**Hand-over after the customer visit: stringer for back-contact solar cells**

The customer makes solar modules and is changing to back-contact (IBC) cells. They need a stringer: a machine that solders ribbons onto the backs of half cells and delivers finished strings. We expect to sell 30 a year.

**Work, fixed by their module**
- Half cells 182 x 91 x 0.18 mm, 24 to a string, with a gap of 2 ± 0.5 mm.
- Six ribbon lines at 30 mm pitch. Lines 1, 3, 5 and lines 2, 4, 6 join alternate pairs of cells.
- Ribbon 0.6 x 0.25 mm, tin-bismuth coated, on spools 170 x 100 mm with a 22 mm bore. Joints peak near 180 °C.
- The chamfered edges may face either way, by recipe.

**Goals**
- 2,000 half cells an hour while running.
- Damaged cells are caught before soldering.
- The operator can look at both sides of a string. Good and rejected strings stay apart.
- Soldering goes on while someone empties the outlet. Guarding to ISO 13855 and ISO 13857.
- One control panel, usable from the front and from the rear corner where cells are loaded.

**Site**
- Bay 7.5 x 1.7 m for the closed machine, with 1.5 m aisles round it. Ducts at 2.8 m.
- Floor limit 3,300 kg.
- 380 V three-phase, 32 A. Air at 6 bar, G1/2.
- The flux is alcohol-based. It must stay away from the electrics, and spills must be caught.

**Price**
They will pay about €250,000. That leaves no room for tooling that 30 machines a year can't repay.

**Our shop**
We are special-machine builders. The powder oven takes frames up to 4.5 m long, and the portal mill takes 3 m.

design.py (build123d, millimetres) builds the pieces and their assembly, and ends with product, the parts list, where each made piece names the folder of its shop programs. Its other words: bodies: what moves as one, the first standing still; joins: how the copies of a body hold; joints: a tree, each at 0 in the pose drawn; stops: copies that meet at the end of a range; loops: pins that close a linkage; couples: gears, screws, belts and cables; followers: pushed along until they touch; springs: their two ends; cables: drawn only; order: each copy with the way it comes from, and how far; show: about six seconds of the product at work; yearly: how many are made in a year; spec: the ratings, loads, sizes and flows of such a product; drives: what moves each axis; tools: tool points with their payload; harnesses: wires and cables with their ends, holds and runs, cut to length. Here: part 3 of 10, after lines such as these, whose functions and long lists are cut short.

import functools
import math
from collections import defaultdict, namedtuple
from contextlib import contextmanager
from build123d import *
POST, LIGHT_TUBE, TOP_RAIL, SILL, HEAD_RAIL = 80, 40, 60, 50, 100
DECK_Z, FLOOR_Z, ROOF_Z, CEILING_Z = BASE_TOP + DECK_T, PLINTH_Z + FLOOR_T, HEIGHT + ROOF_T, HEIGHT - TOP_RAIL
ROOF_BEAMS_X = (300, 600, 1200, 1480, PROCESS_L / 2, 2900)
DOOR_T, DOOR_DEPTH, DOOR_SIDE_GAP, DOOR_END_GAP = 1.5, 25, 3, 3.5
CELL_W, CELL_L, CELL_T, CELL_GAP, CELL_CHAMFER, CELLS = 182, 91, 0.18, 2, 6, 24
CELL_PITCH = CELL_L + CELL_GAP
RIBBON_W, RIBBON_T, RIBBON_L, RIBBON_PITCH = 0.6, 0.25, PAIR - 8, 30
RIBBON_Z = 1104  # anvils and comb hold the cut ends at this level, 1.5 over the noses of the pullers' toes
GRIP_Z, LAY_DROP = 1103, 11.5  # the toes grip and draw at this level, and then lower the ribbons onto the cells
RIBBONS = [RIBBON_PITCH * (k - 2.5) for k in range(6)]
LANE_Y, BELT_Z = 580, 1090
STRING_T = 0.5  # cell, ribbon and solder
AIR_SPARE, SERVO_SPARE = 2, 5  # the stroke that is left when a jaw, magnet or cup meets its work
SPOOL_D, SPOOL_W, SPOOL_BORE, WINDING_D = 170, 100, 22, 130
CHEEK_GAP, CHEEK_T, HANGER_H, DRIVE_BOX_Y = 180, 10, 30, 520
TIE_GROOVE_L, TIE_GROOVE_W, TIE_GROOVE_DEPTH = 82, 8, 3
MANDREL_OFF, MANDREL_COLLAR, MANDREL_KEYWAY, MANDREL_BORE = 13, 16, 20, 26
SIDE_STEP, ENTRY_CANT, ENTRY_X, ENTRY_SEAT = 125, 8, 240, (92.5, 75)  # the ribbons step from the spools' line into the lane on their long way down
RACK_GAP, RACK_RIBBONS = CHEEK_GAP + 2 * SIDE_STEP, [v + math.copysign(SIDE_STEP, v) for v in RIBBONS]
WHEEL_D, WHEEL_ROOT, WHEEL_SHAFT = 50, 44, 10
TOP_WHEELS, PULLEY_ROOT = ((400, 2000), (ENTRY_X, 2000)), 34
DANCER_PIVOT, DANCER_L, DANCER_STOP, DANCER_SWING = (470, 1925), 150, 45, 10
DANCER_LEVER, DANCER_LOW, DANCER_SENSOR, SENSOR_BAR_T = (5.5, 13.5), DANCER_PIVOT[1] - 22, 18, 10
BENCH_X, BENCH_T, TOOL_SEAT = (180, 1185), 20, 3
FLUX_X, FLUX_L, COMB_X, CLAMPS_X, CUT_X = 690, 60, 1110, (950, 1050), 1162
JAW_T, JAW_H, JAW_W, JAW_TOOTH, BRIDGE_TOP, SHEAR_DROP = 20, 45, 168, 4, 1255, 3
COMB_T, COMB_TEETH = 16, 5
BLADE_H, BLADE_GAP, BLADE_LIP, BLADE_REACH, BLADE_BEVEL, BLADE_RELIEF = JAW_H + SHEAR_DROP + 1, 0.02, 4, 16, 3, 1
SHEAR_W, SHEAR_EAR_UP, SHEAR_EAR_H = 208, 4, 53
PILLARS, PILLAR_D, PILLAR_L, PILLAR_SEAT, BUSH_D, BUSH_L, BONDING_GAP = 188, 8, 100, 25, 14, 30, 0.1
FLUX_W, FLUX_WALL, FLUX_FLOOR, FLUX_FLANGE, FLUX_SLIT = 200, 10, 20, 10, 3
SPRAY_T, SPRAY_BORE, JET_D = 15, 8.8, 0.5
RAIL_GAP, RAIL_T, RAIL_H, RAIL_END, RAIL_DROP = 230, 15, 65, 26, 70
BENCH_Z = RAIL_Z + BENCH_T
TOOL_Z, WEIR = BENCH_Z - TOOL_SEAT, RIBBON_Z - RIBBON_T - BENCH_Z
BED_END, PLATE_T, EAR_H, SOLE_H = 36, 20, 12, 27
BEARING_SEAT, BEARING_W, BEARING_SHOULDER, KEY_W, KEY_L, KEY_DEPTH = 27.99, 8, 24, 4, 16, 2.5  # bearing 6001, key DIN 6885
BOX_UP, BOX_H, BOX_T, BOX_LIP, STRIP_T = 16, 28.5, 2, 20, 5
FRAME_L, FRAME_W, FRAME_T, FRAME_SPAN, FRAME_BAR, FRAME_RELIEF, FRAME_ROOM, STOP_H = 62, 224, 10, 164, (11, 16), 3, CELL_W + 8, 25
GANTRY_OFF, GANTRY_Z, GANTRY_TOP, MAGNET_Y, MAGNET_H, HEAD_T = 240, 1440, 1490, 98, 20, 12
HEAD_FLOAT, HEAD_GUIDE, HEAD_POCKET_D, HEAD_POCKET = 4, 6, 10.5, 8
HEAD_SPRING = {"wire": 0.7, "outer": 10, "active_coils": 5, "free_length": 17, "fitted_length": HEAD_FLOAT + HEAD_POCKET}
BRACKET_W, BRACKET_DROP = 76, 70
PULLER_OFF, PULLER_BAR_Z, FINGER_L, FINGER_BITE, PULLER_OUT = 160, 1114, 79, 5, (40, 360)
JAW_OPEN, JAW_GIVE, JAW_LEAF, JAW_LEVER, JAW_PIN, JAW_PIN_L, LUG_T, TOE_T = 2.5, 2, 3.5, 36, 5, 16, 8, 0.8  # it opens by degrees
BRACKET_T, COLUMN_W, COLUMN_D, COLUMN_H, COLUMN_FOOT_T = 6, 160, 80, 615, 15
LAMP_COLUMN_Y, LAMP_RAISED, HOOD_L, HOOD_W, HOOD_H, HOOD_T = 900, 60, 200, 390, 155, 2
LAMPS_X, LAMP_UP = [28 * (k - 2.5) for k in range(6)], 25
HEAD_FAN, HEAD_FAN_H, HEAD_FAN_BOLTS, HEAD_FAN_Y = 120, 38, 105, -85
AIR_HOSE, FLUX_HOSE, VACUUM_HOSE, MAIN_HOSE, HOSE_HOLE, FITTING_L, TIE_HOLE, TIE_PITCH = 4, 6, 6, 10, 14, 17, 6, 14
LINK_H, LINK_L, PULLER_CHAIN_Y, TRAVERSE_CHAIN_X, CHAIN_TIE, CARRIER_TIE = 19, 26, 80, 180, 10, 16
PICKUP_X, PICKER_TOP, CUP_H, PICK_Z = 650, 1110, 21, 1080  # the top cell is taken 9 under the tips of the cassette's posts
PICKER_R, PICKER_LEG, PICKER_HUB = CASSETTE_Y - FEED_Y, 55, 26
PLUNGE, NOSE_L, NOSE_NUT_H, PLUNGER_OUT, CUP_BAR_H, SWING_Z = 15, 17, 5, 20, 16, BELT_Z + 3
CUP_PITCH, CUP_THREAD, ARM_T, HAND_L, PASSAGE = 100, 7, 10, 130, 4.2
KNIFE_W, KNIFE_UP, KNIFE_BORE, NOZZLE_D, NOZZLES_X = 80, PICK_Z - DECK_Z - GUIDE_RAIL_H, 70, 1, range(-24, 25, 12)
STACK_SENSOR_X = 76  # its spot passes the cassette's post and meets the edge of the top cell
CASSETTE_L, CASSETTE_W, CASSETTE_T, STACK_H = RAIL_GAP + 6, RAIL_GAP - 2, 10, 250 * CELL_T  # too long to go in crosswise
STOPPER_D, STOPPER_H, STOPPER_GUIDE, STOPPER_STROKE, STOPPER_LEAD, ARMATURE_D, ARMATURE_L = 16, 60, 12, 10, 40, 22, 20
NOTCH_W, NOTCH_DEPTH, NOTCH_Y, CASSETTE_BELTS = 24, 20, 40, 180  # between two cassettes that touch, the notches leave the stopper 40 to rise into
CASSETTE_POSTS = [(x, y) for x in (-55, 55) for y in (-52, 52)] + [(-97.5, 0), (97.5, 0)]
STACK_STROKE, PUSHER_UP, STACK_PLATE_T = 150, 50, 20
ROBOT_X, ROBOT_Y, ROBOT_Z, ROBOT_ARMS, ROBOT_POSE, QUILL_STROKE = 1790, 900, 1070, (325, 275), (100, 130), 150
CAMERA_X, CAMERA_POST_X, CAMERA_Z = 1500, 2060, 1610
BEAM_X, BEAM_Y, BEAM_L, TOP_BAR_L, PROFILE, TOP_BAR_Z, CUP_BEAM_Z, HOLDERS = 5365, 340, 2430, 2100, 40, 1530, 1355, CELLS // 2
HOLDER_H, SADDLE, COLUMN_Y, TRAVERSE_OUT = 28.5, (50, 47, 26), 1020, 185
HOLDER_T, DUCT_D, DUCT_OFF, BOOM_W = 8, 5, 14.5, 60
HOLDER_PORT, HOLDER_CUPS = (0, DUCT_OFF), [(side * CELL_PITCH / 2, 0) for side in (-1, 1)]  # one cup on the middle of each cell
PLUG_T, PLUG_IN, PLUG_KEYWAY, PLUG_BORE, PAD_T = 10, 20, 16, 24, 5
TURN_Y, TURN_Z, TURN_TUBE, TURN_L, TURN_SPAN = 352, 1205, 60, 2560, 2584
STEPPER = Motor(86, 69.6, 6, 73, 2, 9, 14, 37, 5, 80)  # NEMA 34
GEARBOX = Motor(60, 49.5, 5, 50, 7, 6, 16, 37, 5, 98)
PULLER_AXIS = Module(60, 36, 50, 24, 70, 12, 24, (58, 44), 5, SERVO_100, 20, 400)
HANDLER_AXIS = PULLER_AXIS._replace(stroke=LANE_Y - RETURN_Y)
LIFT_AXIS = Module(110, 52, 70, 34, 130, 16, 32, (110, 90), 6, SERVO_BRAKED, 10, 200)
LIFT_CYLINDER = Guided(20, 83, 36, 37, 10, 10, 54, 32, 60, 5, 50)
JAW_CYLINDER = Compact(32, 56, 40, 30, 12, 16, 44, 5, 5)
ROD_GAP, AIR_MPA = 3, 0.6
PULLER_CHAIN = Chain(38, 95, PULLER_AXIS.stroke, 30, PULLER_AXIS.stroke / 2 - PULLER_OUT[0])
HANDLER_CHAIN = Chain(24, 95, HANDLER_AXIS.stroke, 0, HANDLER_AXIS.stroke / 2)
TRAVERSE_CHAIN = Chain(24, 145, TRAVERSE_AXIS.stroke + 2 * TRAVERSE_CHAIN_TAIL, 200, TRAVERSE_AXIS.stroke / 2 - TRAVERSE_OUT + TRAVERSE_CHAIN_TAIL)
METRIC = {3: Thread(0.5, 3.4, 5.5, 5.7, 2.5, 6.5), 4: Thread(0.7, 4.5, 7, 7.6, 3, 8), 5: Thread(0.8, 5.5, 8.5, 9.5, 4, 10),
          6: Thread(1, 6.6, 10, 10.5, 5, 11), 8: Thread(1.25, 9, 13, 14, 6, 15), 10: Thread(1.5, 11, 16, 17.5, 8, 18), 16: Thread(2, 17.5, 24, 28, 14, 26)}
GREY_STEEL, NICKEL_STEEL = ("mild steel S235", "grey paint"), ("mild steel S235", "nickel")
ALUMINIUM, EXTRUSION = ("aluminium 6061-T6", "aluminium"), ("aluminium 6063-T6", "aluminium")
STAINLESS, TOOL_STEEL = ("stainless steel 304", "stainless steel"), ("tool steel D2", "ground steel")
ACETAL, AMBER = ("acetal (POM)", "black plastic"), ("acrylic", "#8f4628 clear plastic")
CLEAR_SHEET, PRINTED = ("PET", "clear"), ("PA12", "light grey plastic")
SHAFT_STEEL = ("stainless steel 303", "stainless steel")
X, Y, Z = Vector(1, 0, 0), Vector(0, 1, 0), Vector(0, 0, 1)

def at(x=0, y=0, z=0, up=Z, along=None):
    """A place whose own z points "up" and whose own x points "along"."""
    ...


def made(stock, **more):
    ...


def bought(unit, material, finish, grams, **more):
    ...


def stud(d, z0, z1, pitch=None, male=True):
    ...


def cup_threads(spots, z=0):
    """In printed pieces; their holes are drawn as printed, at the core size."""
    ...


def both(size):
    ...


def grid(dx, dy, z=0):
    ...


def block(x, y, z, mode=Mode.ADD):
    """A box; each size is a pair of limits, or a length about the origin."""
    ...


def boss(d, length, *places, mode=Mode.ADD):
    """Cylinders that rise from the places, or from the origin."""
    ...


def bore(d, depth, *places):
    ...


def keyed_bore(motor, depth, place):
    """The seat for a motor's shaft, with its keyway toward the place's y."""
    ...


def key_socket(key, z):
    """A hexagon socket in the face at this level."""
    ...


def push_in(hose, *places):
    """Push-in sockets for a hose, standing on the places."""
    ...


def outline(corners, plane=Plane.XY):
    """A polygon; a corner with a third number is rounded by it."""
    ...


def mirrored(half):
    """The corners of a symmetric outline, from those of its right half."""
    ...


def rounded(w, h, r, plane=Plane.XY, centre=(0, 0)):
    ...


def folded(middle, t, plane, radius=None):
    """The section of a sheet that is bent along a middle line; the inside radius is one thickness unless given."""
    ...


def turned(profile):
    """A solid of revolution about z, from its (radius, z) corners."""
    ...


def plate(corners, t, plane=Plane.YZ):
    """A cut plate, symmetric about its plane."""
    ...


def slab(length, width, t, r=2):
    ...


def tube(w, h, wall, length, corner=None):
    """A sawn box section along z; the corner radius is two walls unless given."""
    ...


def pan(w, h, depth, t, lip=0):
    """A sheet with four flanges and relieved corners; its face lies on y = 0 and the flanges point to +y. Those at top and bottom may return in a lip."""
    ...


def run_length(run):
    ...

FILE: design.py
@made(ALUMINIUM)
def make_rack_hanger():
    with BuildPart() as hanger:
        add(slab(50, CHEEK_GAP, HANGER_H, 1))
        with BuildSketch(Plane.XY.offset(HANGER_H)):
            SlotCenterToCenter(TIE_GROOVE_L, TIE_GROOVE_W, rotation=90)  # the cable ties pass under the roof beam here
        extrude(amount=-TIE_GROOVE_DEPTH, mode=Mode.SUBTRACT)
    return hanger.part


MANDREL_END = MANDREL_COLLAR + SPOOL_W


def mandrel_profile():
    seat, end = SPOOL_BORE / 2 - 0.1, MANDREL_END
    return [(0, 0), (21, 0), (22, 1), (22, MANDREL_COLLAR - 1), (21, MANDREL_COLLAR), (seat, MANDREL_COLLAR), (seat, end - 5), (seat - 1, end - 4),
            (6.5, end - 4), (6.5, end), (8, end), (8, end + 15.5), (6.5, end + 17), (0, end + 17)]


@made(("steel C45", "nickel"), threads=stud(16, MANDREL_END, MANDREL_END + 16))
def make_spool_mandrel():
    with BuildPart() as mandrel:
        add(turned(mandrel_profile()))
        keyed_bore(STEPPER, MANDREL_KEYWAY, at())
        bore(STEPPER.shaft + 0.02, MANDREL_BORE - MANDREL_KEYWAY, at(z=MANDREL_KEYWAY))
    return mandrel.part


@bought("wing knob M16, clamping face 50", "PA6-GF30", "black plastic", 70, threads=stud(16, 0, 16, male=False))
def make_spool_knob():
    with BuildPart() as knob:
        boss(50, 6)
        extrude(rounded(110, 30, 14, Plane.XY.offset(4)), 12)
        bore(16, 16)
    return knob.part


@bought("spool 170 x 100, bore 22, with 5 kg of tinned copper ribbon", "ABS and copper", "light grey plastic", 5350, prop=True)
def make_ribbon_spool():
    hub, rim, wound = SPOOL_BORE / 2, SPOOL_D / 2, WINDING_D / 2
    return turned([(hub, 0), (rim, 0), (rim, 8), (wound, 8), (wound, SPOOL_W - 8), (rim, SPOOL_W - 8), (rim, SPOOL_W), (hub, SPOOL_W)])


@made(ALUMINIUM)
def make_dancer_hanger():
    with BuildPart() as hanger:
        block(50, RACK_GAP, (0, HANGER_H))
    return hanger.part


@made(ALUMINIUM)
def make_dancer_cheek():
    left, right = TOP_WHEELS[1][0] - 25 - ROOF_BEAMS_X[0], DANCER_PIVOT[0] + 20 - ROOF_BEAMS_X[0]
    low = DANCER_LOW - CEILING_Z
    return plate([(left, 0), (left, -85, 15), (95, -85, 15), (95, low, 15), (right, low, 15), (right, low + 44, 15), (125, low + 44, 15), (125, 0)], CHEEK_T, Plane.XZ)


@made(ALUMINIUM)
def make_entry_cheek():
    """About the lane's middle. It leans, so that its wheels lie in the plane of the ribbons that come down to them."""
    y, z = ENTRY_SEAT
    lean, top = math.radians(ENTRY_CANT), z + 14
    foot, head, t = y - (z - EAR_H) * math.tan(lean), y + (top - z) * math.tan(lean), CHEEK_T / math.cos(lean)
    return plate([(58, 0), (126, 0), (126, EAR_H), (foot + t, EAR_H, 5.5), (head + t, top, 2), (head, top, 2), (foot, EAR_H, 5.5), (58, EAR_H)], PLATE_T)


SHAFT_R = WHEEL_SHAFT / 2 - 0.04
SHAFT_END = [(0, 0), (SHAFT_R - 0.5, 0), (SHAFT_R, 0.5), (SHAFT_R, CHEEK_GAP / 2)]  # for three wheels or dancers
STUB_PROFILE = [*SHAFT_END, (6.5, CHEEK_GAP / 2), (6.5, CHEEK_GAP / 2 + 1.5), (0, CHEEK_GAP / 2 + 1.5)]
RACK_SHAFT_PROFILE, STOP_ROD_PROFILE = (half + [(r, RACK_GAP - z) for r, z in reversed(half)] for half in ([*SHAFT_END, (7, CHEEK_GAP / 2)], [(0, 0), (WHEEL_SHAFT / 2, 0)]))


@made(SHAFT_STEEL)
def make_wheel_shaft():
    return turned(RACK_SHAFT_PROFILE)


@made(SHAFT_STEEL)
def make_dancer_stop_rod():
    return turned(STOP_ROD_PROFILE)


@made(SHAFT_STEEL)
def make_entry_stub():
    return turned(STUB_PROFILE)


def wheel_side():
    """From the groove's root to the bore."""
    hub = RIBBON_PITCH / 2 - 0.05
    return [(WHEEL_ROOT / 2, 0.5), (WHEEL_D / 2, 4), (WHEEL_D / 2, 5), (10, 5), (10, hub), (WHEEL_SHAFT / 2, hub)]


@made(ACETAL)
def make_guide_wheel():
    return turned(wheel_side() + [(r, -z) for r, z in reversed(wheel_side())])


@made(NICKEL_STEEL)
def make_dancer_arm():  # of steel, for the inductive sensor's full range
    sweep_room = 2 * (2 * DANCER_STOP * math.sin(math.radians(DANCER_SWING / 2)))
    with BuildPart() as arm:
        Cylinder(10, RIBBON_PITCH - 0.1)
        with BuildSketch(Plane.XY.offset(DANCER_LEVER[0])) as lever:
            Circle(10)
            with Locations((DANCER_L / 2, 0)):
                SlotCenterToCenter(DANCER_L, 16)
            with Locations((DANCER_STOP, 0)):
                Circle(19)
            fillet(lever.vertices().filter_by_position(Axis.X, 1, DANCER_L - 1), 5.5)
        extrude(amount=run_length(DANCER_LEVER))
        bore(WHEEL_SHAFT, RIBBON_PITCH, (0, 0, -RIBBON_PITCH / 2))
        bore(round(WHEEL_SHAFT + sweep_room, 1), RIBBON_PITCH, (DANCER_STOP, 0, 0))  # the stop rod ends the swing both ways
    return arm.part


@bought("ceramic-lined wire guide pulley 40, on a ball bearing with stud M5", "aluminium and steel", "black plastic", 34, threads=stud(5, 0, -run_length(DANCER_LEVER)))
def make_dancer_pulley():
    middle, tip = DANCER_LEVER[0], -run_length(DANCER_LEVER)
    side = [(PULLEY_ROOT / 2, 0.5), (20, 3.5), (20, 5), (5, 5), (5, middle)]
    with BuildPart() as pulley:
        add(turned([(0, tip), (2.5, tip), (2.5, 0), *[(r, middle - z) for r, z in reversed(side)], *[(r, middle + z) for r, z in side], (0, 2 * middle)]))
        with BuildSketch(Plane.XY.offset(2 * middle)):
            RegularPolygon(METRIC[5].key / 2, 6, major_radius=False)
        extrude(amount=-3, mode=Mode.SUBTRACT)
    return pulley.part


@made(ALUMINIUM)
def make_dancer_sensor_bar():  # a sensor under each arm commands that ribbon's spool
    return slab(40, RACK_GAP + 2 * CHEEK_T + 8, SENSOR_BAR_T, 3)


# The fixed tools, and the thickness and middle of the seat that locates each on the bench
BENCH_TOOLS = [*[("Clamp anvil", JAW_T, x) for x in CLAMPS_X], ("Ribbon comb", COMB_T, COMB_X), ("Lower blade", JAW_T, CUT_X - BLADE_GAP - JAW_T / 2)]


@made(ALUMINIUM)
def make_ribbon_bench():
    with BuildPart() as bench:
        add(slab(run_length(BENCH_X), RAIL_GAP + 2 * RAIL_T, BENCH_T, 4))
        for _, t, x in BENCH_TOOLS:
            extrude(rounded(t + 0.1, JAW_W + 8, 3.5, Plane.XY.offset(BENCH_T), (x - sum(BENCH_X) / 2, 0)), -TOOL_SEAT, mode=Mode.SUBTRACT)
    return bench.part


@made(STAINLESS)
def make_flux_chamber():  # shut but for the ribbons' two slits; what misses them drains back to the tank
    with BuildPart() as chamber:
        block(FLUX_L, FLUX_W, (0, WEIR + FLUX_SLIT))
        block(FLUX_L + 40, FLUX_W, (0, FLUX_FLANGE))
        extrude(rounded(FLUX_L - 2 * FLUX_WALL, FLUX_W - 2 * FLUX_WALL, 12, Plane.XY.offset(FLUX_FLOOR)), WEIR, mode=Mode.SUBTRACT)
        block(FLUX_L, FLUX_W - 2 * FLUX_WALL, (WEIR, WEIR + FLUX_SLIT), Mode.SUBTRACT)
    return chamber.part


SPRAY_INLET = at(0, -FLUX_W / 2, SPRAY_T / 2, -Y)


@made(STAINLESS)
def make_spray_bar():  # the chamber's lid, with a jet over each ribbon; the pump meters one shot to each pull
    with BuildPart() as bar:
        block(FLUX_L, FLUX_W, (0, SPRAY_T))
        bore(SPRAY_BORE, FLUX_W - 2 * FLUX_WALL, SPRAY_INLET * Rot(X=180))
        bore(JET_D, SPRAY_T / 2, *[(0, y, 0) for y in RIBBONS])
    return bar.part


def comb_slot(y):
    """A ribbon's slot with its lead-in, as y and z. Its floor is level with the anvils, so that the cut end stands straight out."""
    floor = RIBBON_Z - TOOL_Z
    return [(y + u, floor + v) for u, v in mirrored([(0.5, 0), (0.5, COMB_TEETH - 2), (2, COMB_TEETH + 1)])]


@made(TOOL_STEEL)
def make_ribbon_comb():
    with BuildPart() as comb:
        block(COMB_T, JAW_W, (0, RIBBON_Z + COMB_TEETH - TOOL_Z))
        for y in RIBBONS:
            extrude(outline(comb_slot(y), Plane.YZ), COMB_T, both=True, mode=Mode.SUBTRACT)
    return comb.part


@made(ALUMINIUM)
def make_press_bridge():
    top, inside = BRIDGE_TOP - BENCH_Z, JAW_W / 2 + 3
    return plate(mirrored([(inside, 95, 8), (inside, 0), (130, 0), (130, EAR_H), (108, EAR_H, 5.5), (108, 140, 10), (50, top, 10)]), PLATE_T)


@made(TOOL_STEEL)
def make_clamp_anvil():
    with BuildPart() as anvil:
        block(JAW_T, JAW_W, (0, RIBBON_Z - TOOL_Z))
    return anvil.part


@made(TOOL_STEEL)
def make_clamp_jaw():  # three teeth, one on every second ribbon; turned round, it serves the other set
    with BuildPart() as jaw:
        block(JAW_W, JAW_T, (0, JAW_H - JAW_TOOTH))
        for x in RIBBONS[::2]:
            block((x - 4, x + 4), JAW_T, (0, JAW_H + AIR_SPARE))
    return jaw.part


PILLAR_X = JAW_T + BLADE_GAP  # from the lower blade's middle


@made(TOOL_STEEL)
def make_lower_blade():  # its ears carry the pillars that guide the upper blade
    edge, (back, front), end, tip = RIBBON_Z - SHEAR_DROP - TOOL_Z, both(JAW_T), JAW_W / 2, SHEAR_W / 2
    body = front - BLADE_RELIEF
    ear = [(back, end - 20), (body, end - 20), (body, end - 6, 7.5), (front + JAW_T, end - 6, 2), (front + JAW_T, tip, 2), (1, tip, 2), (1, end, 7.5), (back, end)]
    with BuildPart() as blade:
        add(plate([(back, 0), (body, 0), (body, SHEAR_EAR_H), (front, SHEAR_EAR_H), (front, edge), (back, edge - BLADE_RELIEF)], JAW_W, Plane.XZ))
        for side in (-1, 1):
            extrude(outline([(x, side * y, *r) for x, y, *r in ear], Plane.XY.offset(SHEAR_EAR_UP)), SHEAR_EAR_H - SHEAR_EAR_UP, Z)
        bore(PILLAR_D + BONDING_GAP, PILLAR_SEAT, *[at(PILLAR_X, y, SHEAR_EAR_H, -Z) for y in both(PILLARS)])
    return blade.part


@made(TOOL_STEEL)
def make_upper_blade():
    (back, front), root = both(JAW_T), BLADE_H - BLADE_REACH
    with BuildPart() as blade:
        add(plate([(back, 0), (front, 0), (front, BLADE_H), (front - BLADE_LIP, BLADE_H - BLADE_BEVEL), (front - BLADE_LIP, root), (back, root)], JAW_W))
        block(SHEAR_W, JAW_T, (0, root))
        bore(BUSH_D + BONDING_GAP, root, *[(x, 0, 0) for x in both(PILLARS)])
    return blade.part


DIE_GUIDE = f"die set guide: pillar {PILLAR_D} x {PILLAR_L} with preloaded ball bush {BUSH_D} x {BUSH_L}, free of play, for bonding"


@bought(DIE_GUIDE, "bearing steel", "ground steel", 39)
def make_shear_pillar():
    r = PILLAR_D / 2
    return turned([(0, 0), (r - 0.5, 0), (r, 0.5), (r, PILLAR_L, 1), (0, PILLAR_L)])


@bought(DIE_GUIDE, "bearing steel", "ground steel", 20)
def make_shear_bush():
    return turned([(PILLAR_D / 2, 0), (BUSH_D / 2, 0), (BUSH_D / 2, BUSH_L, 0.5), (PILLAR_D / 2, BUSH_L)])


# The pullers stand about the middle of their lift's plate, y toward the lane
PULLER_BACK = 6
PULLER_RIBBONS = [PULLER_OFF - PULLER_BACK + y for y in RIBBONS[::2]]
FINGER_TIP, FINGER_BAR, FINGER_W, SPINE, JAW_BAR, ROOT_R, FINGERS_Y = GRIP_Z - PULLER_BAR_Z, 10, 8, 18, 10, 7.5, PULLER_RIBBONS[0] - 12
JAW_Z, JAW_BRACKET_T, JAW_BRACKET_H = FINGER_BAR + JAW_GIVE, 24, 62
JAW_TIP, JAW_ENDS = FINGER_TIP + RIBBON_T - JAW_Z, (22, PULLER_RIBBONS[-1] + FINGER_W / 2)
# The jaw rocks on two pins in the finger bar's lugs, so that its cylinder bears no moment: 480 N on the lever give each ribbon 65 N
JAW_PIVOT_X, JAW_PIVOT_Z = 12, JAW_Z + JAW_BAR / 2
JAW_CYLINDER_X, JAW_CYLINDER_Y = JAW_PIVOT_X - JAW_LEVER, (JAW_BRACKET_T + JAW_CYLINDER.thick) / 2
JAW_STROKE = round(JAW_LEVER * math.tan(math.radians(JAW_OPEN)), 2)
LUGS_X, LUG_H = (2 * JAW_PIVOT_X - SPINE, SPINE), JAW_Z + JAW_BAR
JAW_PIN_SEAT, JAW_PIN_BORE, JAW_PIN_DEPTH = JAW_PIN - 0.02, JAW_PIN + 0.03, JAW_PIN_L - LUG_T + 2
LUGS_Y = [(JAW_ENDS[0] - LUG_T, JAW_ENDS[0] - 0.1), (JAW_ENDS[1] + 0.1, JAW_ENDS[1] + LUG_T)]
FINGER_SIDE = [(40, 0), (40, FINGER_BAR), (30 - FINGER_L, FINGER_BAR), (FINGER_BITE + 1 - FINGER_L, FINGER_TIP), (1 - FINGER_L, FINGER_TIP), (-FINGER_L, FINGER_TIP - 0.6),
               (-FINGER_L, FINGER_TIP - TOE_T), (12 - FINGER_L, FINGER_TIP - TOE_T), (28 - FINGER_L, 0)]  # the toe's ramp slides under the ribbon's end
JAW_TEETH = [(x + dx - FINGER_L, JAW_TIP + dz) for x in (1.5, 2.5, 3.5) for dx, dz in ((0, 0), (0.3, 0.3), (0.6, 0))]  # they bite through the flux into the solder coat
JAW_SIDE = [(SPINE, 0), (SPINE, JAW_BAR), (-10, JAW_BAR), (-22, JAW_LEAF), (26.5 - FINGER_L, JAW_LEAF), (2.5 - FINGER_L, JAW_TIP + 3), (1 - FINGER_L, JAW_TIP + 3), (1 - FINGER_L, JAW_TIP),
            *JAW_TEETH, (FINGER_BITE - 0.5 - FINGER_L, JAW_TIP), (28.5 - FINGER_L, 0)]  # each jaw finger is a leaf that gives 0.8, so that all three bite


def finger_corners(root):
    """The three fingers in plan, from the far one to the near one."""
    half = FINGER_W / 2
    return [corner for y in reversed(PULLER_RIBBONS) for corner in ((root, y + half, ROOT_R), (-FINGER_L, y + half), (-FINGER_L, y - half), (root, y - half, ROOT_R))]


FINGER_PLAN = [(-40, -15, 2), (40, -15, 2), (40, 15, 2), (SPINE, 15, ROOT_R), (SPINE, LUGS_Y[1][1]), (0, LUGS_Y[1][1]), (-SPINE, JAW_ENDS[1], ROOT_R), *finger_corners(-SPINE)[1:],
               (-SPINE, 15, ROOT_R), (-40, 15, 2)]
LEVER_X, LEVER_Y = (JAW_CYLINDER_X - 6, -10), (JAW_CYLINDER_Y - 5, JAW_CYLINDER_Y + 5)
JAW_PLAN = [(LEVER_X[1], LEVER_Y[1], ROOT_R), (LEVER_X[0], LEVER_Y[1]), (LEVER_X[0], LEVER_Y[0]), (LEVER_X[1], LEVER_Y[0], ROOT_R), (0, JAW_ENDS[0]), (SPINE, JAW_ENDS[0]), (SPINE, JAW_ENDS[1]),
            *finger_corners(LEVER_X[1])[1:]]
FORK_DEPTH, FORK_W = 10, JAW_PIN + 0.15


def gripper_bar(plan, side):
    with BuildPart() as bar:
        extrude(outline(plan), FINGER_L, both=True)
        extrude(outline(side, Plane.XZ), 2 * PULLER_OFF, both=True, mode=Mode.INTERSECT)
    return bar.part


def finger_bar():
    with BuildPart() as bar:
        add(gripper_bar(FINGER_PLAN, FINGER_SIDE))
        for lug in LUGS_Y:
            block(LUGS_X, lug, (0, LUG_H))
            bore(JAW_PIN_SEAT, LUG_T, at(JAW_PIVOT_X, lug[0], JAW_PIVOT_Z, Y))
    return bar.part


def jaw_bar():
    with BuildPart() as bar:
        add(gripper_bar(JAW_PLAN, JAW_SIDE))
        extrude(outline([*JAW_PLAN[:5], (0, FINGERS_Y), (LEVER_X[1], FINGERS_Y)]), JAW_BAR, Z)
        block((LEVER_X[0], LEVER_X[0] + FORK_DEPTH), LEVER_Y, tuple(JAW_BAR / 2 + z for z in both(FORK_W)), Mode.SUBTRACT)  # for the cylinder's pin
        bore(JAW_PIN_BORE, JAW_PIN_DEPTH, *[at(JAW_PIVOT_X, y, JAW_BAR / 2, way) for y, way in zip(JAW_ENDS, (Y, -Y))])
    return bar.part


@made(TOOL_STEEL)
def make_front_finger_bar():
    return finger_bar()


@made(TOOL_STEEL)
def make_rear_finger_bar():
    return finger_bar().mirror(Plane.XZ)


@made(TOOL_STEEL)
def make_front_jaw_bar():
    return jaw_bar()


@made(TOOL_STEEL)
def make_rear_jaw_bar():
    return jaw_bar().mirror(Plane.XZ)


@bought(f"hardened dowel pin ISO 8734, {JAW_PIN} x {JAW_PIN_L}", "bearing steel", "ground steel", 2.5)
def make_jaw_pin():
    r = JAW_PIN / 2
    return turned([(0, 0), (r, 0, 0.4), (r, JAW_PIN_L, 0.4), (0, JAW_PIN_L)])


@made(ALUMINIUM)
def make_jaw_bracket():
    left, right = (JAW_CYLINDER_X + x for x in both(JAW_CYLINDER.width))
    return plate([(left, 0), (40, 0), (40, 10), (right, 10, 5.5), (right, JAW_BRACKET_H, 3), (left, JAW_BRACKET_H, 3)], JAW_BRACKET_T, Plane.XZ)


UPRIGHT_W, UPRIGHT_WALL = 46, PULLER_BACK - LIFT_CYLINDER.thick / 2

@made(ALUMINIUM)
def make_puller_upright():
    (back, front), wall = both(PULLER_AXIS.width), UPRIGHT_WALL
    with BuildPart() as upright:
        block(PULLER_AXIS.carriage, PULLER_AXIS.width, (0, EAR_H))
        add(plate([(back, 0), (front, 0), (front, EAR_H), (wall, EAR_H, 10), (wall, 160, 2), (wall - 12, 160, 2), (wall - 12, 36, 20), (back, EAR_H)], UPRIGHT_W))
    return upright.part


@made(STAINLESS)
def make_chain_carrier():  # from the upright's foot over the moving end of the drag chain
    low, high = EAR_H + BOX_T / 2, PULLER_CHAIN.height + 1 + BOX_T / 2 - PULLER_AXIS.top
    riser, end = (PULLER_CHAIN_Y + y for y in both(PULLER_CHAIN.width + 14))
    with BuildPart() as carrier:
        extrude(folded([(12, low), (riser, low), (riser, high), (end, high)], BOX_T, Plane.YZ), PULLER_CHAIN.ahead + LINK_L, both=True)
    return carrier.part


def chain_runs(chain):
    """Length and level of a drag chain's lower and upper run."""
    fixed = LINK_L + chain.stroke / 4 + chain.out / 2
    return (fixed, LINK_H / 2), (fixed - chain.out, chain.height - LINK_H / 2)


def chain_band(chain, high, wide):
    """A band along a drag chain's middle line, from its fixed end at x = 0."""
    runs, r = chain_runs(chain), (chain.height - LINK_H) / 2
    with BuildPart() as band:
        with BuildSketch(Plane.XZ):
            with Locations((runs[0][0], chain.height / 2)):
                Circle(r + high / 2)
                Circle(r - high / 2, mode=Mode.SUBTRACT)
                Rectangle(chain.height, 2 * chain.height, align=(Align.MAX, Align.CENTER), mode=Mode.SUBTRACT)
            for run, z in runs:
                with Locations((runs[0][0] - run / 2, z)):
                    Rectangle(run, high)
        extrude(amount=wide / 2, both=True)
    return band.part


def drag_chain(chain):
    bend, inside = chain_runs(chain)[0][0], chain.width - 8
    pins = [(bend - k * LINK_L, z) for run, z in chain_runs(chain) for k in range(int(run // LINK_L) - 1)]
    round_bend = [Pos(bend, 0, chain.height / 2) * Rot(Y=22.5 + 45 * k) * Pos(0, 0, (chain.height - LINK_H) / 2) for k in range(4)]
    with BuildPart() as links:
        add(chain_band(chain, LINK_H, chain.width))
        add(chain_band(chain, LINK_H - 4, inside), mode=Mode.SUBTRACT)
        with Locations(*[(x - LINK_L / 2, 0, z) for x, z in pins], *round_bend):
            Box(LINK_L / 2, inside, LINK_H + 4, mode=Mode.SUBTRACT)
        block((6, LINK_L), inside, (LINK_H / 2, LINK_H), Mode.SUBTRACT)  # over the bracket's screws
        block((-CHAIN_TIE - 6, 3), 5, (2, 4.5))  # tooth for a cable tie
        block((-CHAIN_TIE - 6, -CHAIN_TIE - 4), 9, (2, 4.5))
        bore(8, 0.8, *[at(x, side * chain.width / 2, z, -side * Y) for x, z in pins for side in (-1, 1)])
    return links.part


def chain_name(chain):
    return f"energy chain {LINK_H - 4} x {chain.width - 8} inside, R {(chain.height - LINK_H) // 2}, travel {chain.stroke}"


@bought(chain_name(PULLER_CHAIN), "PA6-GF30", "black plastic", 105)
def make_puller_chain():
    return drag_chain(PULLER_CHAIN)


@bought(chain_name(HANDLER_CHAIN), "PA6-GF30", "black plastic", 80)
def make_handler_chain():
    return drag_chain(HANDLER_CHAIN)


@bought(chain_name(TRAVERSE_CHAIN), "PA6-GF30", "black plastic", 115)
def make_traverse_chain():
    return drag_chain(TRAVERSE_CHAIN)


@made(STAINLESS)
def make_traverse_chain_carrier():  # from the column's side over the moving end of the drag chain, about the column's middle on the deck
    level, wall, (near, far) = TRAVERSE_CHAIN.height + 1, (COLUMN_W + BOX_T) / 2, (TRAVERSE_CHAIN_X + x for x in both(40))
    with BuildPart() as carrier:
        extrude(folded([(wall, level - 40), (wall, level + BOX_T / 2), (far, level + BOX_T / 2)], BOX_T, Plane.XZ), LINK_L, both=True)
        reach = -TRAVERSE_CHAIN.ahead - LINK_L
        extrude(outline([(wall + 20, -LINK_L), (near, reach, 4), (far, reach, 4), (far, -LINK_L)], Plane.XY.offset(level)), BOX_T, Z)
    return carrier.part


# ---------------------------------------------------------------- Frame handlers and lamp head
HEAD_DROP = GANTRY_Z - (BELT_Z + FRAME_T + LIFT_CYLINDER.stroke - AIR_SPARE + MAGNET_H + HEAD_T + HEAD_FLOAT + LIFT_CYLINDER.plate + ROD_GAP)


@made(GREY_STEEL)
def make_handler_gantry():
    top = GANTRY_TOP - DECK_Z
    return plate([(50, 0), (330, 0), (330, SOLE_H), (125, SOLE_H, 12), (125, top - 170, 30), (195, top - 100, 30), (630, top - 100, 5), (630, top, 5), (50, top, 5)], PLATE_T)


@made(NICKEL_STEEL)
def make_handler_bracket():  # its tongue leads the drag chain
    near, far = HANDLER_AXIS.top - GANTRY_OFF + BRACKET_T / 2, -(LIFT_CYLINDER.thick + BRACKET_T) / 2
    tongue = GANTRY_TOP + HANDLER_CHAIN.height + 1 + BRACKET_T / 2 - GANTRY_Z
    with BuildPart() as bracket:
        extrude(folded([(near, 32), (near, -BRACKET_DROP), (far, -BRACKET_DROP), (far, 25 - HEAD_DROP)], BRACKET_T, Plane.XZ, 8), BRACKET_W / 2, both=True)
        extrude(folded([(near, 0), (near, tongue), (-GANTRY_OFF - PLATE_T - 8, tongue)], BRACKET_T, Plane.XZ, 8), LINK_L, both=True)
    return bracket.part


@made(("aluminium 6061-T6", "dark grey aluminium"))
def make_magnet_bar():  # it floats under the lift, which runs to its own end stop and so presses the frame with only 7 N
    with BuildPart() as bar:
        add(slab(FRAME_W, 30, HEAD_T, 6))
        bore(HEAD_POCKET_D, HEAD_POCKET)
    return bar.part


@made(STAINLESS)
def make_magnet_bar_spring():
    r, wire, length = HEAD_SPRING["outer"] / 2, HEAD_SPRING["wire"], HEAD_SPRING["fitted_length"]
    return turned([(r - wire, 0), (r, 0), (r, length), (r - wire, length)])


@bought(f"shoulder screw ISO 7379, {HEAD_GUIDE} x {HEAD_FLOAT + HEAD_T}, M5", "steel", "ground steel", 7, threads=stud(5, 0, -9.5))
def make_magnet_bar_guide():
    r, length = HEAD_GUIDE / 2 - 0.01, HEAD_FLOAT + HEAD_T
    with BuildPart() as screw:
        add(turned([(0, -9.5), (2.5, -9.5), (2.5, 0), (r, 0), (r, length), (5, length), (5, length + 4.5), (0, length + 4.5)]))
        key_socket(3, length + 4.5)
    return screw.part


@bought("holding magnet 20 x 20, 24 V 3 W, 40 N, tapped M4", "steel", "nickel", 40)
def make_frame_magnet():
    return turned([(0, 0), (10, 0), (10, MAGNET_H), (0, MAGNET_H)])


@made(GREY_STEEL)
def make_column_foot():  # cables pass through its middle
    with BuildPart() as foot:
        add(slab(COLUMN_W + 20, 140, COLUMN_FOOT_T, 6))
        bore(30, COLUMN_FOOT_T)
    return foot.part


@made(GREY_STEEL)
def make_lift_column():
    return tube(COLUMN_W, COLUMN_D, 5, COLUMN_H)


# The lamp head stands about the middle of its open underside
LAMP_REACH = LAMP_COLUMN_Y - COLUMN_D / 2 - LIFT_AXIS.top - LANE_Y


@made(NICKEL_STEEL)
def make_lamp_bracket():
    back, top = LAMP_REACH - BRACKET_T / 2, HOOD_H + BRACKET_T / 2
    with BuildPart() as bracket:
        extrude(folded([(back, 15), (back, top), (50, top)], BRACKET_T, Plane.YZ, 8), 58, both=True)
    return bracket.part


@made(STAINLESS)
def make_lamp_hood():
    left, right = both(HOOD_L - HOOD_T)
    with BuildPart() as hood:
        extrude(folded([(left, 0), (left, HOOD_H - HOOD_T / 2), (right, HOOD_H - HOOD_T / 2), (right, 0)], HOOD_T, Plane.XZ), HOOD_W / 2 - HOOD_T, both=True)
        bore(HEAD_FAN - 6, HOOD_T, (0, HEAD_FAN_Y, HOOD_H - HOOD_T))
    return hood.part


@made(STAINLESS)
def make_lamp_hood_end():
    return slab(HOOD_L, HOOD_H, HOOD_T, 4)


@made(("stainless steel 304", "chrome"))
def make_lamp_reflector():
    left, right = both(HOOD_L - 2 * HOOD_T - 1)
    with BuildPart() as reflector:
        extrude(folded([(left, 5), (left, 50), (right, 50), (right, 5)], 1, Plane.XZ), 150, both=True)
        bore(20, 60)
    return reflector.part


@bought("lamp holder, a spring clip for each of six caps on a ceramic strip", "steatite", "white", 220)
def make_lamp_holder():
    with BuildPart() as holder:
        block(180, (0, 34), (-8, 16))
        for x in LAMPS_X:
            block((x - 7.5, x + 7.5), (14.5, 34), (-8, 4.5), Mode.SUBTRACT)
    return holder.part


@bought("short-wave quartz emitter with flat caps, 355 long, 230 V 1000 W", "quartz glass", "#ff9a50 clear", 41)
def make_infrared_lamp():
    with BuildPart() as lamp:
        Cylinder(5.5, 315, rotation=(90, 0, 0))
        with GridLocations(1, 335, 1, 2):
            Box(15, 20, 9)
    return lamp.part


@bought("infrared pyrometer head M16, 0 to 500 C, for 120 C around it, 24 V", "stainless steel", "stainless steel", 60, threads=stud(16, 0, -8, 1))
def make_pyrometer():  # it stands outside the hood, and the fan's air keeps fumes from its lens
    return turned([(0, -8), (8, -8), (8, 0), (12, 0), (12, 5), (9, 5), (9, 35), (0, 35)])


@bought("all-metal axial fan 120 x 38 with finger guard, 160 m3/h, 230 V 18 W", "aluminium", "black paint", 550)
def make_lamp_head_fan():
    """It blows over the reflector and out past the lamps' caps: 1.1 kW warm 120 m3/h by 28 K."""
    with BuildPart() as fan:
        add(slab(HEAD_FAN, HEAD_FAN, 4, 6))
        boss(HEAD_FAN - 1, HEAD_FAN_H)
        block((40, HEAD_FAN / 2), (20, 40), (0, HEAD_FAN_H))  # terminal box
        bore(HEAD_FAN - 6, HEAD_FAN_H)
        with BuildSketch(Plane.XY.offset(HEAD_FAN_H)):
            with PolarLocations(39, 4):
                Rectangle(38, 2)
            for r in (33, 41, 49):
                add(Circle(r + 1, mode=Mode.PRIVATE) - Circle(r - 1, mode=Mode.PRIVATE))
        extrude(amount=-2)
        boss(50, HEAD_FAN_H - 4, (0, 0, 4))
        with Locations((0, 0, 18)), PolarLocations(37, 5):
            Box(34, 32, 1.5, rotation=(35, 0, 0))
    return fan.part


@made(NICKEL_STEEL)
def make_fan_bracket():
    with BuildPart() as bracket:
        extrude(outline([(-12, -98, 4), (200, -98, 4), (200, 98, 4), (-12, 98, 4)]), 3, Z)
        bore(146, 3)
    return bracket.part


# ---------------------------------------------------------------- Cell loader
@made(ALUMINIUM)
def make_cassette_base():
    with BuildPart() as base:
        add(slab(CASSETTE_L, CASSETTE_W, CASSETTE_T, 10))
        bore(70, CASSETTE_T)
        for x, y, _ in grid(CASSETTE_L, 2 * NOTCH_Y):
            extrude(rounded(2 * NOTCH_DEPTH, NOTCH_W, 4, centre=(x, y)), CASSETTE_T, mode=Mode.SUBTRACT)
    return base.part


def cassette_post_profile():
    return [(0, -CASSETTE_T), (3, -CASSETTE_T), (4, 1 - CASSETTE_T), (4, -2), (3.1, -2), (3.1, 0), (6, 0), (6, 140), (4, 144), (0, 144)]


@made(ALUMINIUM, threads=stud(8, -2, -CASSETTE_T))
def make_cassette_post():
    return turned(cassette_post_profile())


@made(ACETAL)
def make_stack_plate():  # the cassette's loose floor, which the lift pushes up between the posts
    with BuildPart() as floor:
        add(slab(218, 128, STACK_PLATE_T, 10))
        bore(12.3, STACK_PLATE_T, *[(x, y, 0) for x, y in CASSETTE_POSTS])
    return floor.part


STOPPER = f"pallet stopper, solenoid actuator 24 V 8 W with return spring and proximity switch, stroke {STOPPER_STROKE}, 15 N"


@bought(STOPPER, "aluminium and steel", "black paint", 380)
def make_stopper_body():
    with BuildPart() as body:
        extrude(rounded(66, 52, 3, centre=(17, 8)), 5)
        extrude(rounded(66, 36, 3, centre=(17, 0)), STOPPER_H)
        bore(STOPPER_D + 0.1, STOPPER_GUIDE, at(z=STOPPER_H, up=-Z))
        bore(ARMATURE_D + 0.1, ARMATURE_L + STOPPER_STROKE, at(z=STOPPER_H - STOPPER_GUIDE, up=-Z))
    return body.part


@bought(STOPPER, "steel", "nickel", 100)
def make_stopper_plunger():  # halts a full cassette over the lift, sinks to let the empty one go on, and springs up in its rear notch
    shoulder, top = STOPPER_H - STOPPER_GUIDE, RAIL_DROP + STOPPER_STROKE - 2
    return turned([(0, shoulder - ARMATURE_L), (ARMATURE_D / 2, shoulder - ARMATURE_L), (ARMATURE_D / 2, shoulder), (STOPPER_D / 2, shoulder), (STOPPER_D / 2, top, 1), (0, top)])


@made(ALUMINIUM)
def make_cassette_end_stop():  # it lies on the rails and reaches down between them; the empty cassette waits against it
    out, inside = RAIL_GAP / 2 + RAIL_T, RAIL_GAP / 2 - 1
    return plate(mirrored([(inside, 2 - CASSETTE_T), (inside, 0), (out, 0), (out, EAR_H)]), PLATE_T)


STACK_LIFT = f"electric cylinder 42 square, lead screw, stroke {STACK_STROKE}, 200 N, 50 mm/s, 24 V"


def electric_cylinder(stroke):
    with BuildPart() as body:
        add(slab(90, 50, 8, 4))
        extrude(rounded(42, 42, 4), stroke + 130, -Z)
        bore(16.1, 28, (0, 0, -20))
        bore(26, stroke + 20, (0, 0, -stroke - 40))
    return body.part


def electric_rod(stroke, top):
    low = -stroke - 40
    return turned([(0, low), (12.95, low), (12.95, low + 20), (8, low + 20), (8, top), (0, top)])


@bought(STACK_LIFT, "aluminium", "aluminium", 1400)
def make_stack_lift_body():
    return electric_cylinder(STACK_STROKE)


@bought(STACK_LIFT, "stainless steel", "chrome", 350)
def make_stack_lift_rod():
    return electric_rod(STACK_STROKE, PUSHER_UP)


@made(ALUMINIUM)
def make_stack_pusher():
    return turned([(0, 0), (32, 0), (32, 11), (31, 12), (0, 12)])


@made(ALUMINIUM)
def make_air_knife():  # its jets part the top cell from the stack, and its arm holds the stack's sensor level with them
    side, arm, low, top = KNIFE_W / 2, STACK_SENSOR_X + 12, KNIFE_UP - 14, KNIFE_UP + 12
    stem = mirrored([(18, low, 8), (18, EAR_H, 5.5), (side, EAR_H), (side, 0)])[::-1]
    with BuildPart() as knife:
        add(plate([*stem, (arm, low), (arm, top), (-side, top), (-side, low)], RAIL_T, Plane.XZ))
        bore(PASSAGE, KNIFE_BORE, along_x(-side, 0, KNIFE_UP))
        bore(NOZZLE_D, RAIL_T / 2, *[at(x, 0, KNIFE_UP, -Y) for x in NOZZLES_X])
    return knife.part


@bought("laser sensor M12 with background suppression, spot 0.3 at 50 mm, plug M8, 24 V", "brass", "nickel", 40, threads=stud(12, 0, -20, 1))
def make_stack_sensor():  # before each pick the lift rises until it sees the top cell
    return turned([(0, -35), (6, -35), (6, 0), (9, 0), (9, 4), (0, 4)])


@made(NICKEL_STEEL)
def make_picker_stand():
    top = PICKER_TOP - DECK_Z - BRACKET_T / 2
    with BuildPart() as stand:
        extrude(folded([(-120, BRACKET_T / 2), (-PICKER_LEG, BRACKET_T / 2), (-PICKER_LEG, top), (40, top)], BRACKET_T, Plane.XZ, 8), 50, both=True)
        bore(GEARBOX.spigot + 0.1, BRACKET_T, (0, 0, top - BRACKET_T / 2))
    return stand.part


@made(ALUMINIUM)
def make_picker_arm():
    with BuildPart() as arm:
        extrude(outline(mirrored([(18, -18, 16), (18, PICKER_R + 18, 16)])), ARM_T, Z)
        boss(35, PICKER_HUB, (0, 0, -PICKER_HUB))
        extrude(rounded(12, PICKER_R - 90, 5.9, centre=(0, PICKER_R / 2)), ARM_T, mode=Mode.SUBTRACT)
        keyed_bore(GEARBOX, PICKER_HUB + ARM_T, at(z=-PICKER_HUB))
    return arm.part


VACUUM_CYLINDER = f"vacuum lifting cylinder 20 x {PLUNGE}, nose M16 x 1, hollow non-rotating rod M6, fitting for {AIR_HOSE} mm tube"
PLUNGER_PORT = at(0, -14, 10, -Y)


@bought(VACUUM_CYLINDER, "aluminium", "aluminium", 70, threads=stud(16, 0, -NOSE_L, 1))
def make_picker_cylinder_body():  # vacuum drives its rod down, and draws it up again as soon as the cups seal on a cell
    with BuildPart() as body:
        add(slab(28, 28, PLUNGE + 25, 4))
        boss(16, NOSE_L, (0, 0, -NOSE_L))
        push_in(AIR_HOSE, PLUNGER_PORT)
        bore(8.1, NOSE_L + 15, (0, 0, -NOSE_L))
        bore(20, PLUNGE + 6, (0, 0, 15))
    return body.part


@bought(VACUUM_CYLINDER, "stainless steel", "stainless steel", 22, threads=stud(6, -PLUNGER_OUT, -PLUNGER_OUT - 7))
def make_picker_cylinder_rod():
    return turned([(1.5, -PLUNGER_OUT - 7), (3, -PLUNGER_OUT - 7), (3, -PLUNGER_OUT), (4, -PLUNGER_OUT), (4, PLUNGE + 15), (9.95, PLUNGE + 15), (9.95, PLUNGE + 21), (1.5, PLUNGE + 21)])


@bought("cylinder mounting nut M16 x 1, 22 across flats", "steel", "zinc steel", 9, threads=stud(16, 0, NOSE_NUT_H, 1, male=False))
def make_picker_lock_nut():
    with BuildPart() as nut:
        with BuildSketch():
            RegularPolygon(11, 6, major_radius=False)
            Circle(8, mode=Mode.SUBTRACT)
        extrude(amount=NOSE_NUT_H)
    return nut.part


@made(PRINTED, threads=cup_threads([(x, 0) for x in both(CUP_PITCH)]) + stud(6, CUP_BAR_H, CUP_BAR_H - 7, male=False))
def make_picker_cup_bar():
    with BuildPart() as bar:
        add(slab(CUP_PITCH + 14, 14, CUP_BAR_H, 6.9))
        bore(4, CUP_PITCH, along_x(-CUP_PITCH / 2, 0, CUP_BAR_H / 2))
        bore(PASSAGE, CUP_BAR_H - 4, *[(x, 0, 0) for x in both(CUP_PITCH)])
        bore(5, CUP_BAR_H, (0, 0, 4))
    return bar.part


@made(GREY_STEEL)
def make_robot_pedestal():
    return tube(COLUMN_W, COLUMN_D, 5, ROBOT_Z - DECK_Z - 2 * COLUMN_FOOT_T)


@made(GREY_STEEL)
def make_robot_seat():
    return slab(180, 150, COLUMN_FOOT_T, 6)


SCARA = "four-axis robot, reach 600, stroke 150, 6 kg, with servo motors, strain wave reducers and a vacuum line from base to flange"
SHOULDER_H, INNER_ARM_H, OUTER_ARM_H, QUILL_DOWN, ROBOT_PORT = 172, 64, 130, 20, at(80, 0, 40, X)


@bought(SCARA, "aluminium", "white paint", 7500)
def make_robot_base():
    with BuildPart() as base:
        add(slab(180, 150, 12, 8))
        extrude(rounded(150, 112, 30, centre=(5, 0)), SHOULDER_H - 20)
        add(turned([(0, 0), (55, 0), (55, SHOULDER_H - 0.1), (30, SHOULDER_H - 0.1), (30, SHOULDER_H + 30), (36, SHOULDER_H + 30), (36, SHOULDER_H + 40), (0, SHOULDER_H + 40)]))
        push_in(AIR_HOSE, ROBOT_PORT)
    return base.part


@bought(SCARA, "aluminium", "white paint", 3000)
def make_robot_inner_arm():
    with BuildPart() as arm:
        extrude(rounded(ROBOT_ARMS[0] + 104, 104, 51.9, centre=(ROBOT_ARMS[0] / 2, 0)), INNER_ARM_H - 0.1)
        fillet(arm.edges().group_by(Axis.Z)[-1], 8)
        boss(60, 40, (ROBOT_ARMS[0], 0, INNER_ARM_H - 1))
        boss(72, 10, (ROBOT_ARMS[0], 0, INNER_ARM_H + 30))
        bore(60.1, 40)
        bore(72.2, 10.2, (0, 0, 29.9))
    return arm.part


@bought(SCARA, "aluminium", "white paint", 5500)
def make_robot_outer_arm():
    reach = ROBOT_ARMS[1]
    with BuildPart() as arm:
        extrude(rounded(reach + 90, 90, 44.9, centre=(reach / 2, 0)), OUTER_ARM_H + 55)
        extrude(outline([(-50, 0), (reach + 50, 0), (reach + 50, OUTER_ARM_H), (reach - 60, OUTER_ARM_H, 40), (reach - 130, OUTER_ARM_H + 50, 40), (-50, OUTER_ARM_H + 50)], Plane.XZ), 50, both=True, mode=Mode.INTERSECT)
        bore(60.1, 40)
        bore(72.2, 10.2, (0, 0, 29.9))
        bore(20.1, OUTER_ARM_H, (reach, 0, 0))
    return arm.part


@bought(SCARA, "steel", "ground steel", 700)
def make_robot_quill():
    top = OUTER_ARM_H + QUILL_STROKE
    return turned([(6.05, -12), (16, -12), (16, 0), (10, 0), (10, top), (16, top), (16, top + 6), (0, top + 6), (0, 50.1), (8.1, 50.1), (8.1, 39.9), (6.05, 39.9)])


@bought(SCARA, "steel", "ground steel", 200)
def make_robot_flange():
    return turned([(2, -QUILL_DOWN), (25, -QUILL_DOWN), (25, -12.1), (6, -12.1), (6, 40), (8, 40), (8, 50), (2, 50)])


HAND_T = ROBOT_Z + SHOULDER_H + INNER_ARM_H - QUILL_DOWN - QUILL_STROKE + SERVO_SPARE - CUP_H - BELT_Z - STRING_T


@made(ALUMINIUM)
def make_vacuum_hand():
    end = HAND_L / 2
    with BuildPart() as hand:
        extrude(outline(mirrored([(14, -25, 20), (end, -9, 3), (end, 9, 3), (14, 25, 20)])), ARM_T, Z)
        boss(48, HAND_T)
        bore(PASSAGE, end + CUP_PITCH / 2, at(end, 0, ARM_T / 2, -X))
        bore(3, HAND_T, (0, 0, ARM_T / 2))
    return hand.part


@made(GREY_STEEL)
def make_camera_post():
    return tube(LIGHT_TUBE, LIGHT_TUBE, 3, CAMERA_Z - DECK_Z - COLUMN_FOOT_T)


@made(GREY_STEEL)
def make_camera_bar():
    reach = CAMERA_POST_X - CAMERA_X
    with BuildPart() as bar:
        extrude(rounded(reach + 80, 70, 6, centre=(reach / 2 - 10, 0)), COLUMN_FOOT_T)
        bore(32, COLUMN_FOOT_T)
    return bar.part


@made(GREY_STEEL)
def make_camera_gusset():
    return plate([(0, 0), (-170, 0), (-170, -8), (-8, -110), (0, -110)], BRACKET_T, Plane.XZ)


@bought("camera 12 megapixel, with 12 mm lens and flange, 24 V", "aluminium", "black paint", 260)
def make_camera():
    with BuildPart() as camera:
        add(slab(36, 64, 4))
        add(slab(36, 36, 50))
        boss(30, 24, (0, 0, -24))
    return camera.part


@bought("LED ring light 90, 24 V 6 W", "aluminium", "black paint", 150)
def make_ring_light():
    return turned([(20, 0), (45, 0), (45, -14), (28, -14), (20, -8)])


@made(STAINLESS)
def make_reject_box():
    return pan(220, 130, 50, DOOR_T)


# ---------------------------------------------------------------- Unloader
def slotted_profile(length):
    """A 40 x 40 extrusion with four slots 8, four corner ducts and a solid core, along z about its middle."""
    with BuildPart() as bar:
        with BuildSketch():
            RectangleRounded(PROFILE, PROFILE, 3)
            with PolarLocations(PROFILE / 2, 4):
                Polygon((0, 4), (-4, 4), (-4, 10), (-6.5, 10), (-12, 4.5), (-12, -4.5), (-6.5, -10), (-4, -10), (-4, -4), (0, -4), align=None, mode=Mode.SUBTRACT)
            with GridLocations(2 * DUCT_OFF, 2 * DUCT_OFF, 2, 2):
                Circle(DUCT_D / 2, mode=Mode.SUBTRACT)
        extrude(amount=length / 2, both=True)
    return bar.part


BOOM_L = COLUMN_Y - COLUMN_D / 2 - LIFT_AXIS.top - COLUMN_FOOT_T - BEAM_Y - PROFILE / 2


@made(EXTRUSION)
def make_top_bar():
    return slotted_profile(TOP_BAR_L)


@made(EXTRUSION)
def make_cup_beam():  # its lower rear duct carries the vacuum
    return slotted_profile(BEAM_L)


@made(ALUMINIUM)
def make_beam_hanger():
    return slab(2 * PROFILE, PROFILE, TOP_BAR_Z - CUP_BEAM_Z - PROFILE, 3)


@made(PRINTED, threads=cup_threads(HOLDER_CUPS, -HOLDER_H))
def make_cup_holder():
    fork = Vector(*HOLDER_PORT, -HOLDER_T / 2)  # the passage from cup to cup goes round the screw
    (length, width, height), end = SADDLE, CELL_PITCH / 2 + 9
    with BuildPart() as holder:
        extrude(outline(mirrored([(length / 2, -width / 2), (end, -8, 4), (end, 8, 4), (length / 2, width / 2)])), HOLDER_T, -Z)
        block(length, width, (0, height))  # a saddle round the beam
        block(length, PROFILE + 0.4, (0, height), Mode.SUBTRACT)
        boss(14, HOLDER_H, *[(x, y, -HOLDER_H) for x, y in HOLDER_CUPS])
        for x, y in HOLDER_CUPS:
            way = Vector(x, y, fork.Z) - fork
            bore(4, way.length, Location(Plane(fork, z_dir=way)))
            bore(PASSAGE, HOLDER_H - 1.5, (x, y, -HOLDER_H))
        with Locations(fork):
            Sphere(2.2, mode=Mode.SUBTRACT)
        bore(3, HOLDER_T / 2, (*HOLDER_PORT, fork.Z))
    return holder.part


@made(ALUMINIUM)
def make_boom():
    return slab(BOOM_W, PROFILE, BOOM_L, 1)


@made(ALUMINIUM)
def make_boom_plate():
    return slab(LIFT_AXIS.carriage, LIFT_AXIS.width, COLUMN_FOOT_T, 4)


def turning_bracket():
    """Its origin lies on the turning axis."""
    deck, front, back = DECK_Z - TURN_Z, 90 - TURN_Y, 175 - TURN_Y
    return plate([(front - 30, deck), (back + 30, deck), (back + 30, deck + EAR_H), (back, deck + EAR_H, 5), (back, -46, 30), (46, -46, 6), (46, 46, 6), (front, 46, 6),
                  (front, deck + EAR_H, 5), (front - 30, deck + EAR_H)], PLATE_T)


@made(ALUMINIUM)
def make_turning_motor_bracket():
    with BuildPart() as bracket:
        add(turning_bracket())
        bore(STEPPER.spigot + 0.1, PLATE_T, along_x(-PLATE_T / 2, 0, 0))
    return bracket.part


@made(ALUMINIUM)
def make_turning_bearing_bracket():
    with BuildPart() as bracket:
        add(turning_bracket())
        bore(BEARING_SEAT, BEARING_W, along_x(-PLATE_T / 2, 0, 0))
        bore(BEARING_SHOULDER, PLATE_T, along_x(-PLATE_T / 2, 0, 0))
    return bracket.part


@made(EXTRUSION)
def make_turning_beam():
    return tube(TURN_TUBE, TURN_TUBE, 3, TURN_L)


@made(("foam", "light grey rubber"))
def make_vacuum_pad():  # closed-cell
    with BuildPart() as pad:
        add(slab(CELLS * CELL_PITCH, TURN_TUBE - 12, PAD_T))
        with BuildSketch():
            with GridLocations(CELL_PITCH, 1, CELLS, 1):
                SlotOverall(60, 24)
        extrude(amount=PAD_T, mode=Mode.SUBTRACT)
    return pad.part


def beam_plug():
    with BuildPart() as plug:
        add(slab(TURN_TUBE, TURN_TUBE, PLUG_T, 6))
        extrude(rounded(TURN_TUBE - 6.1, TURN_TUBE - 6.1, 3), PLUG_IN, -Z)
    return plug.part
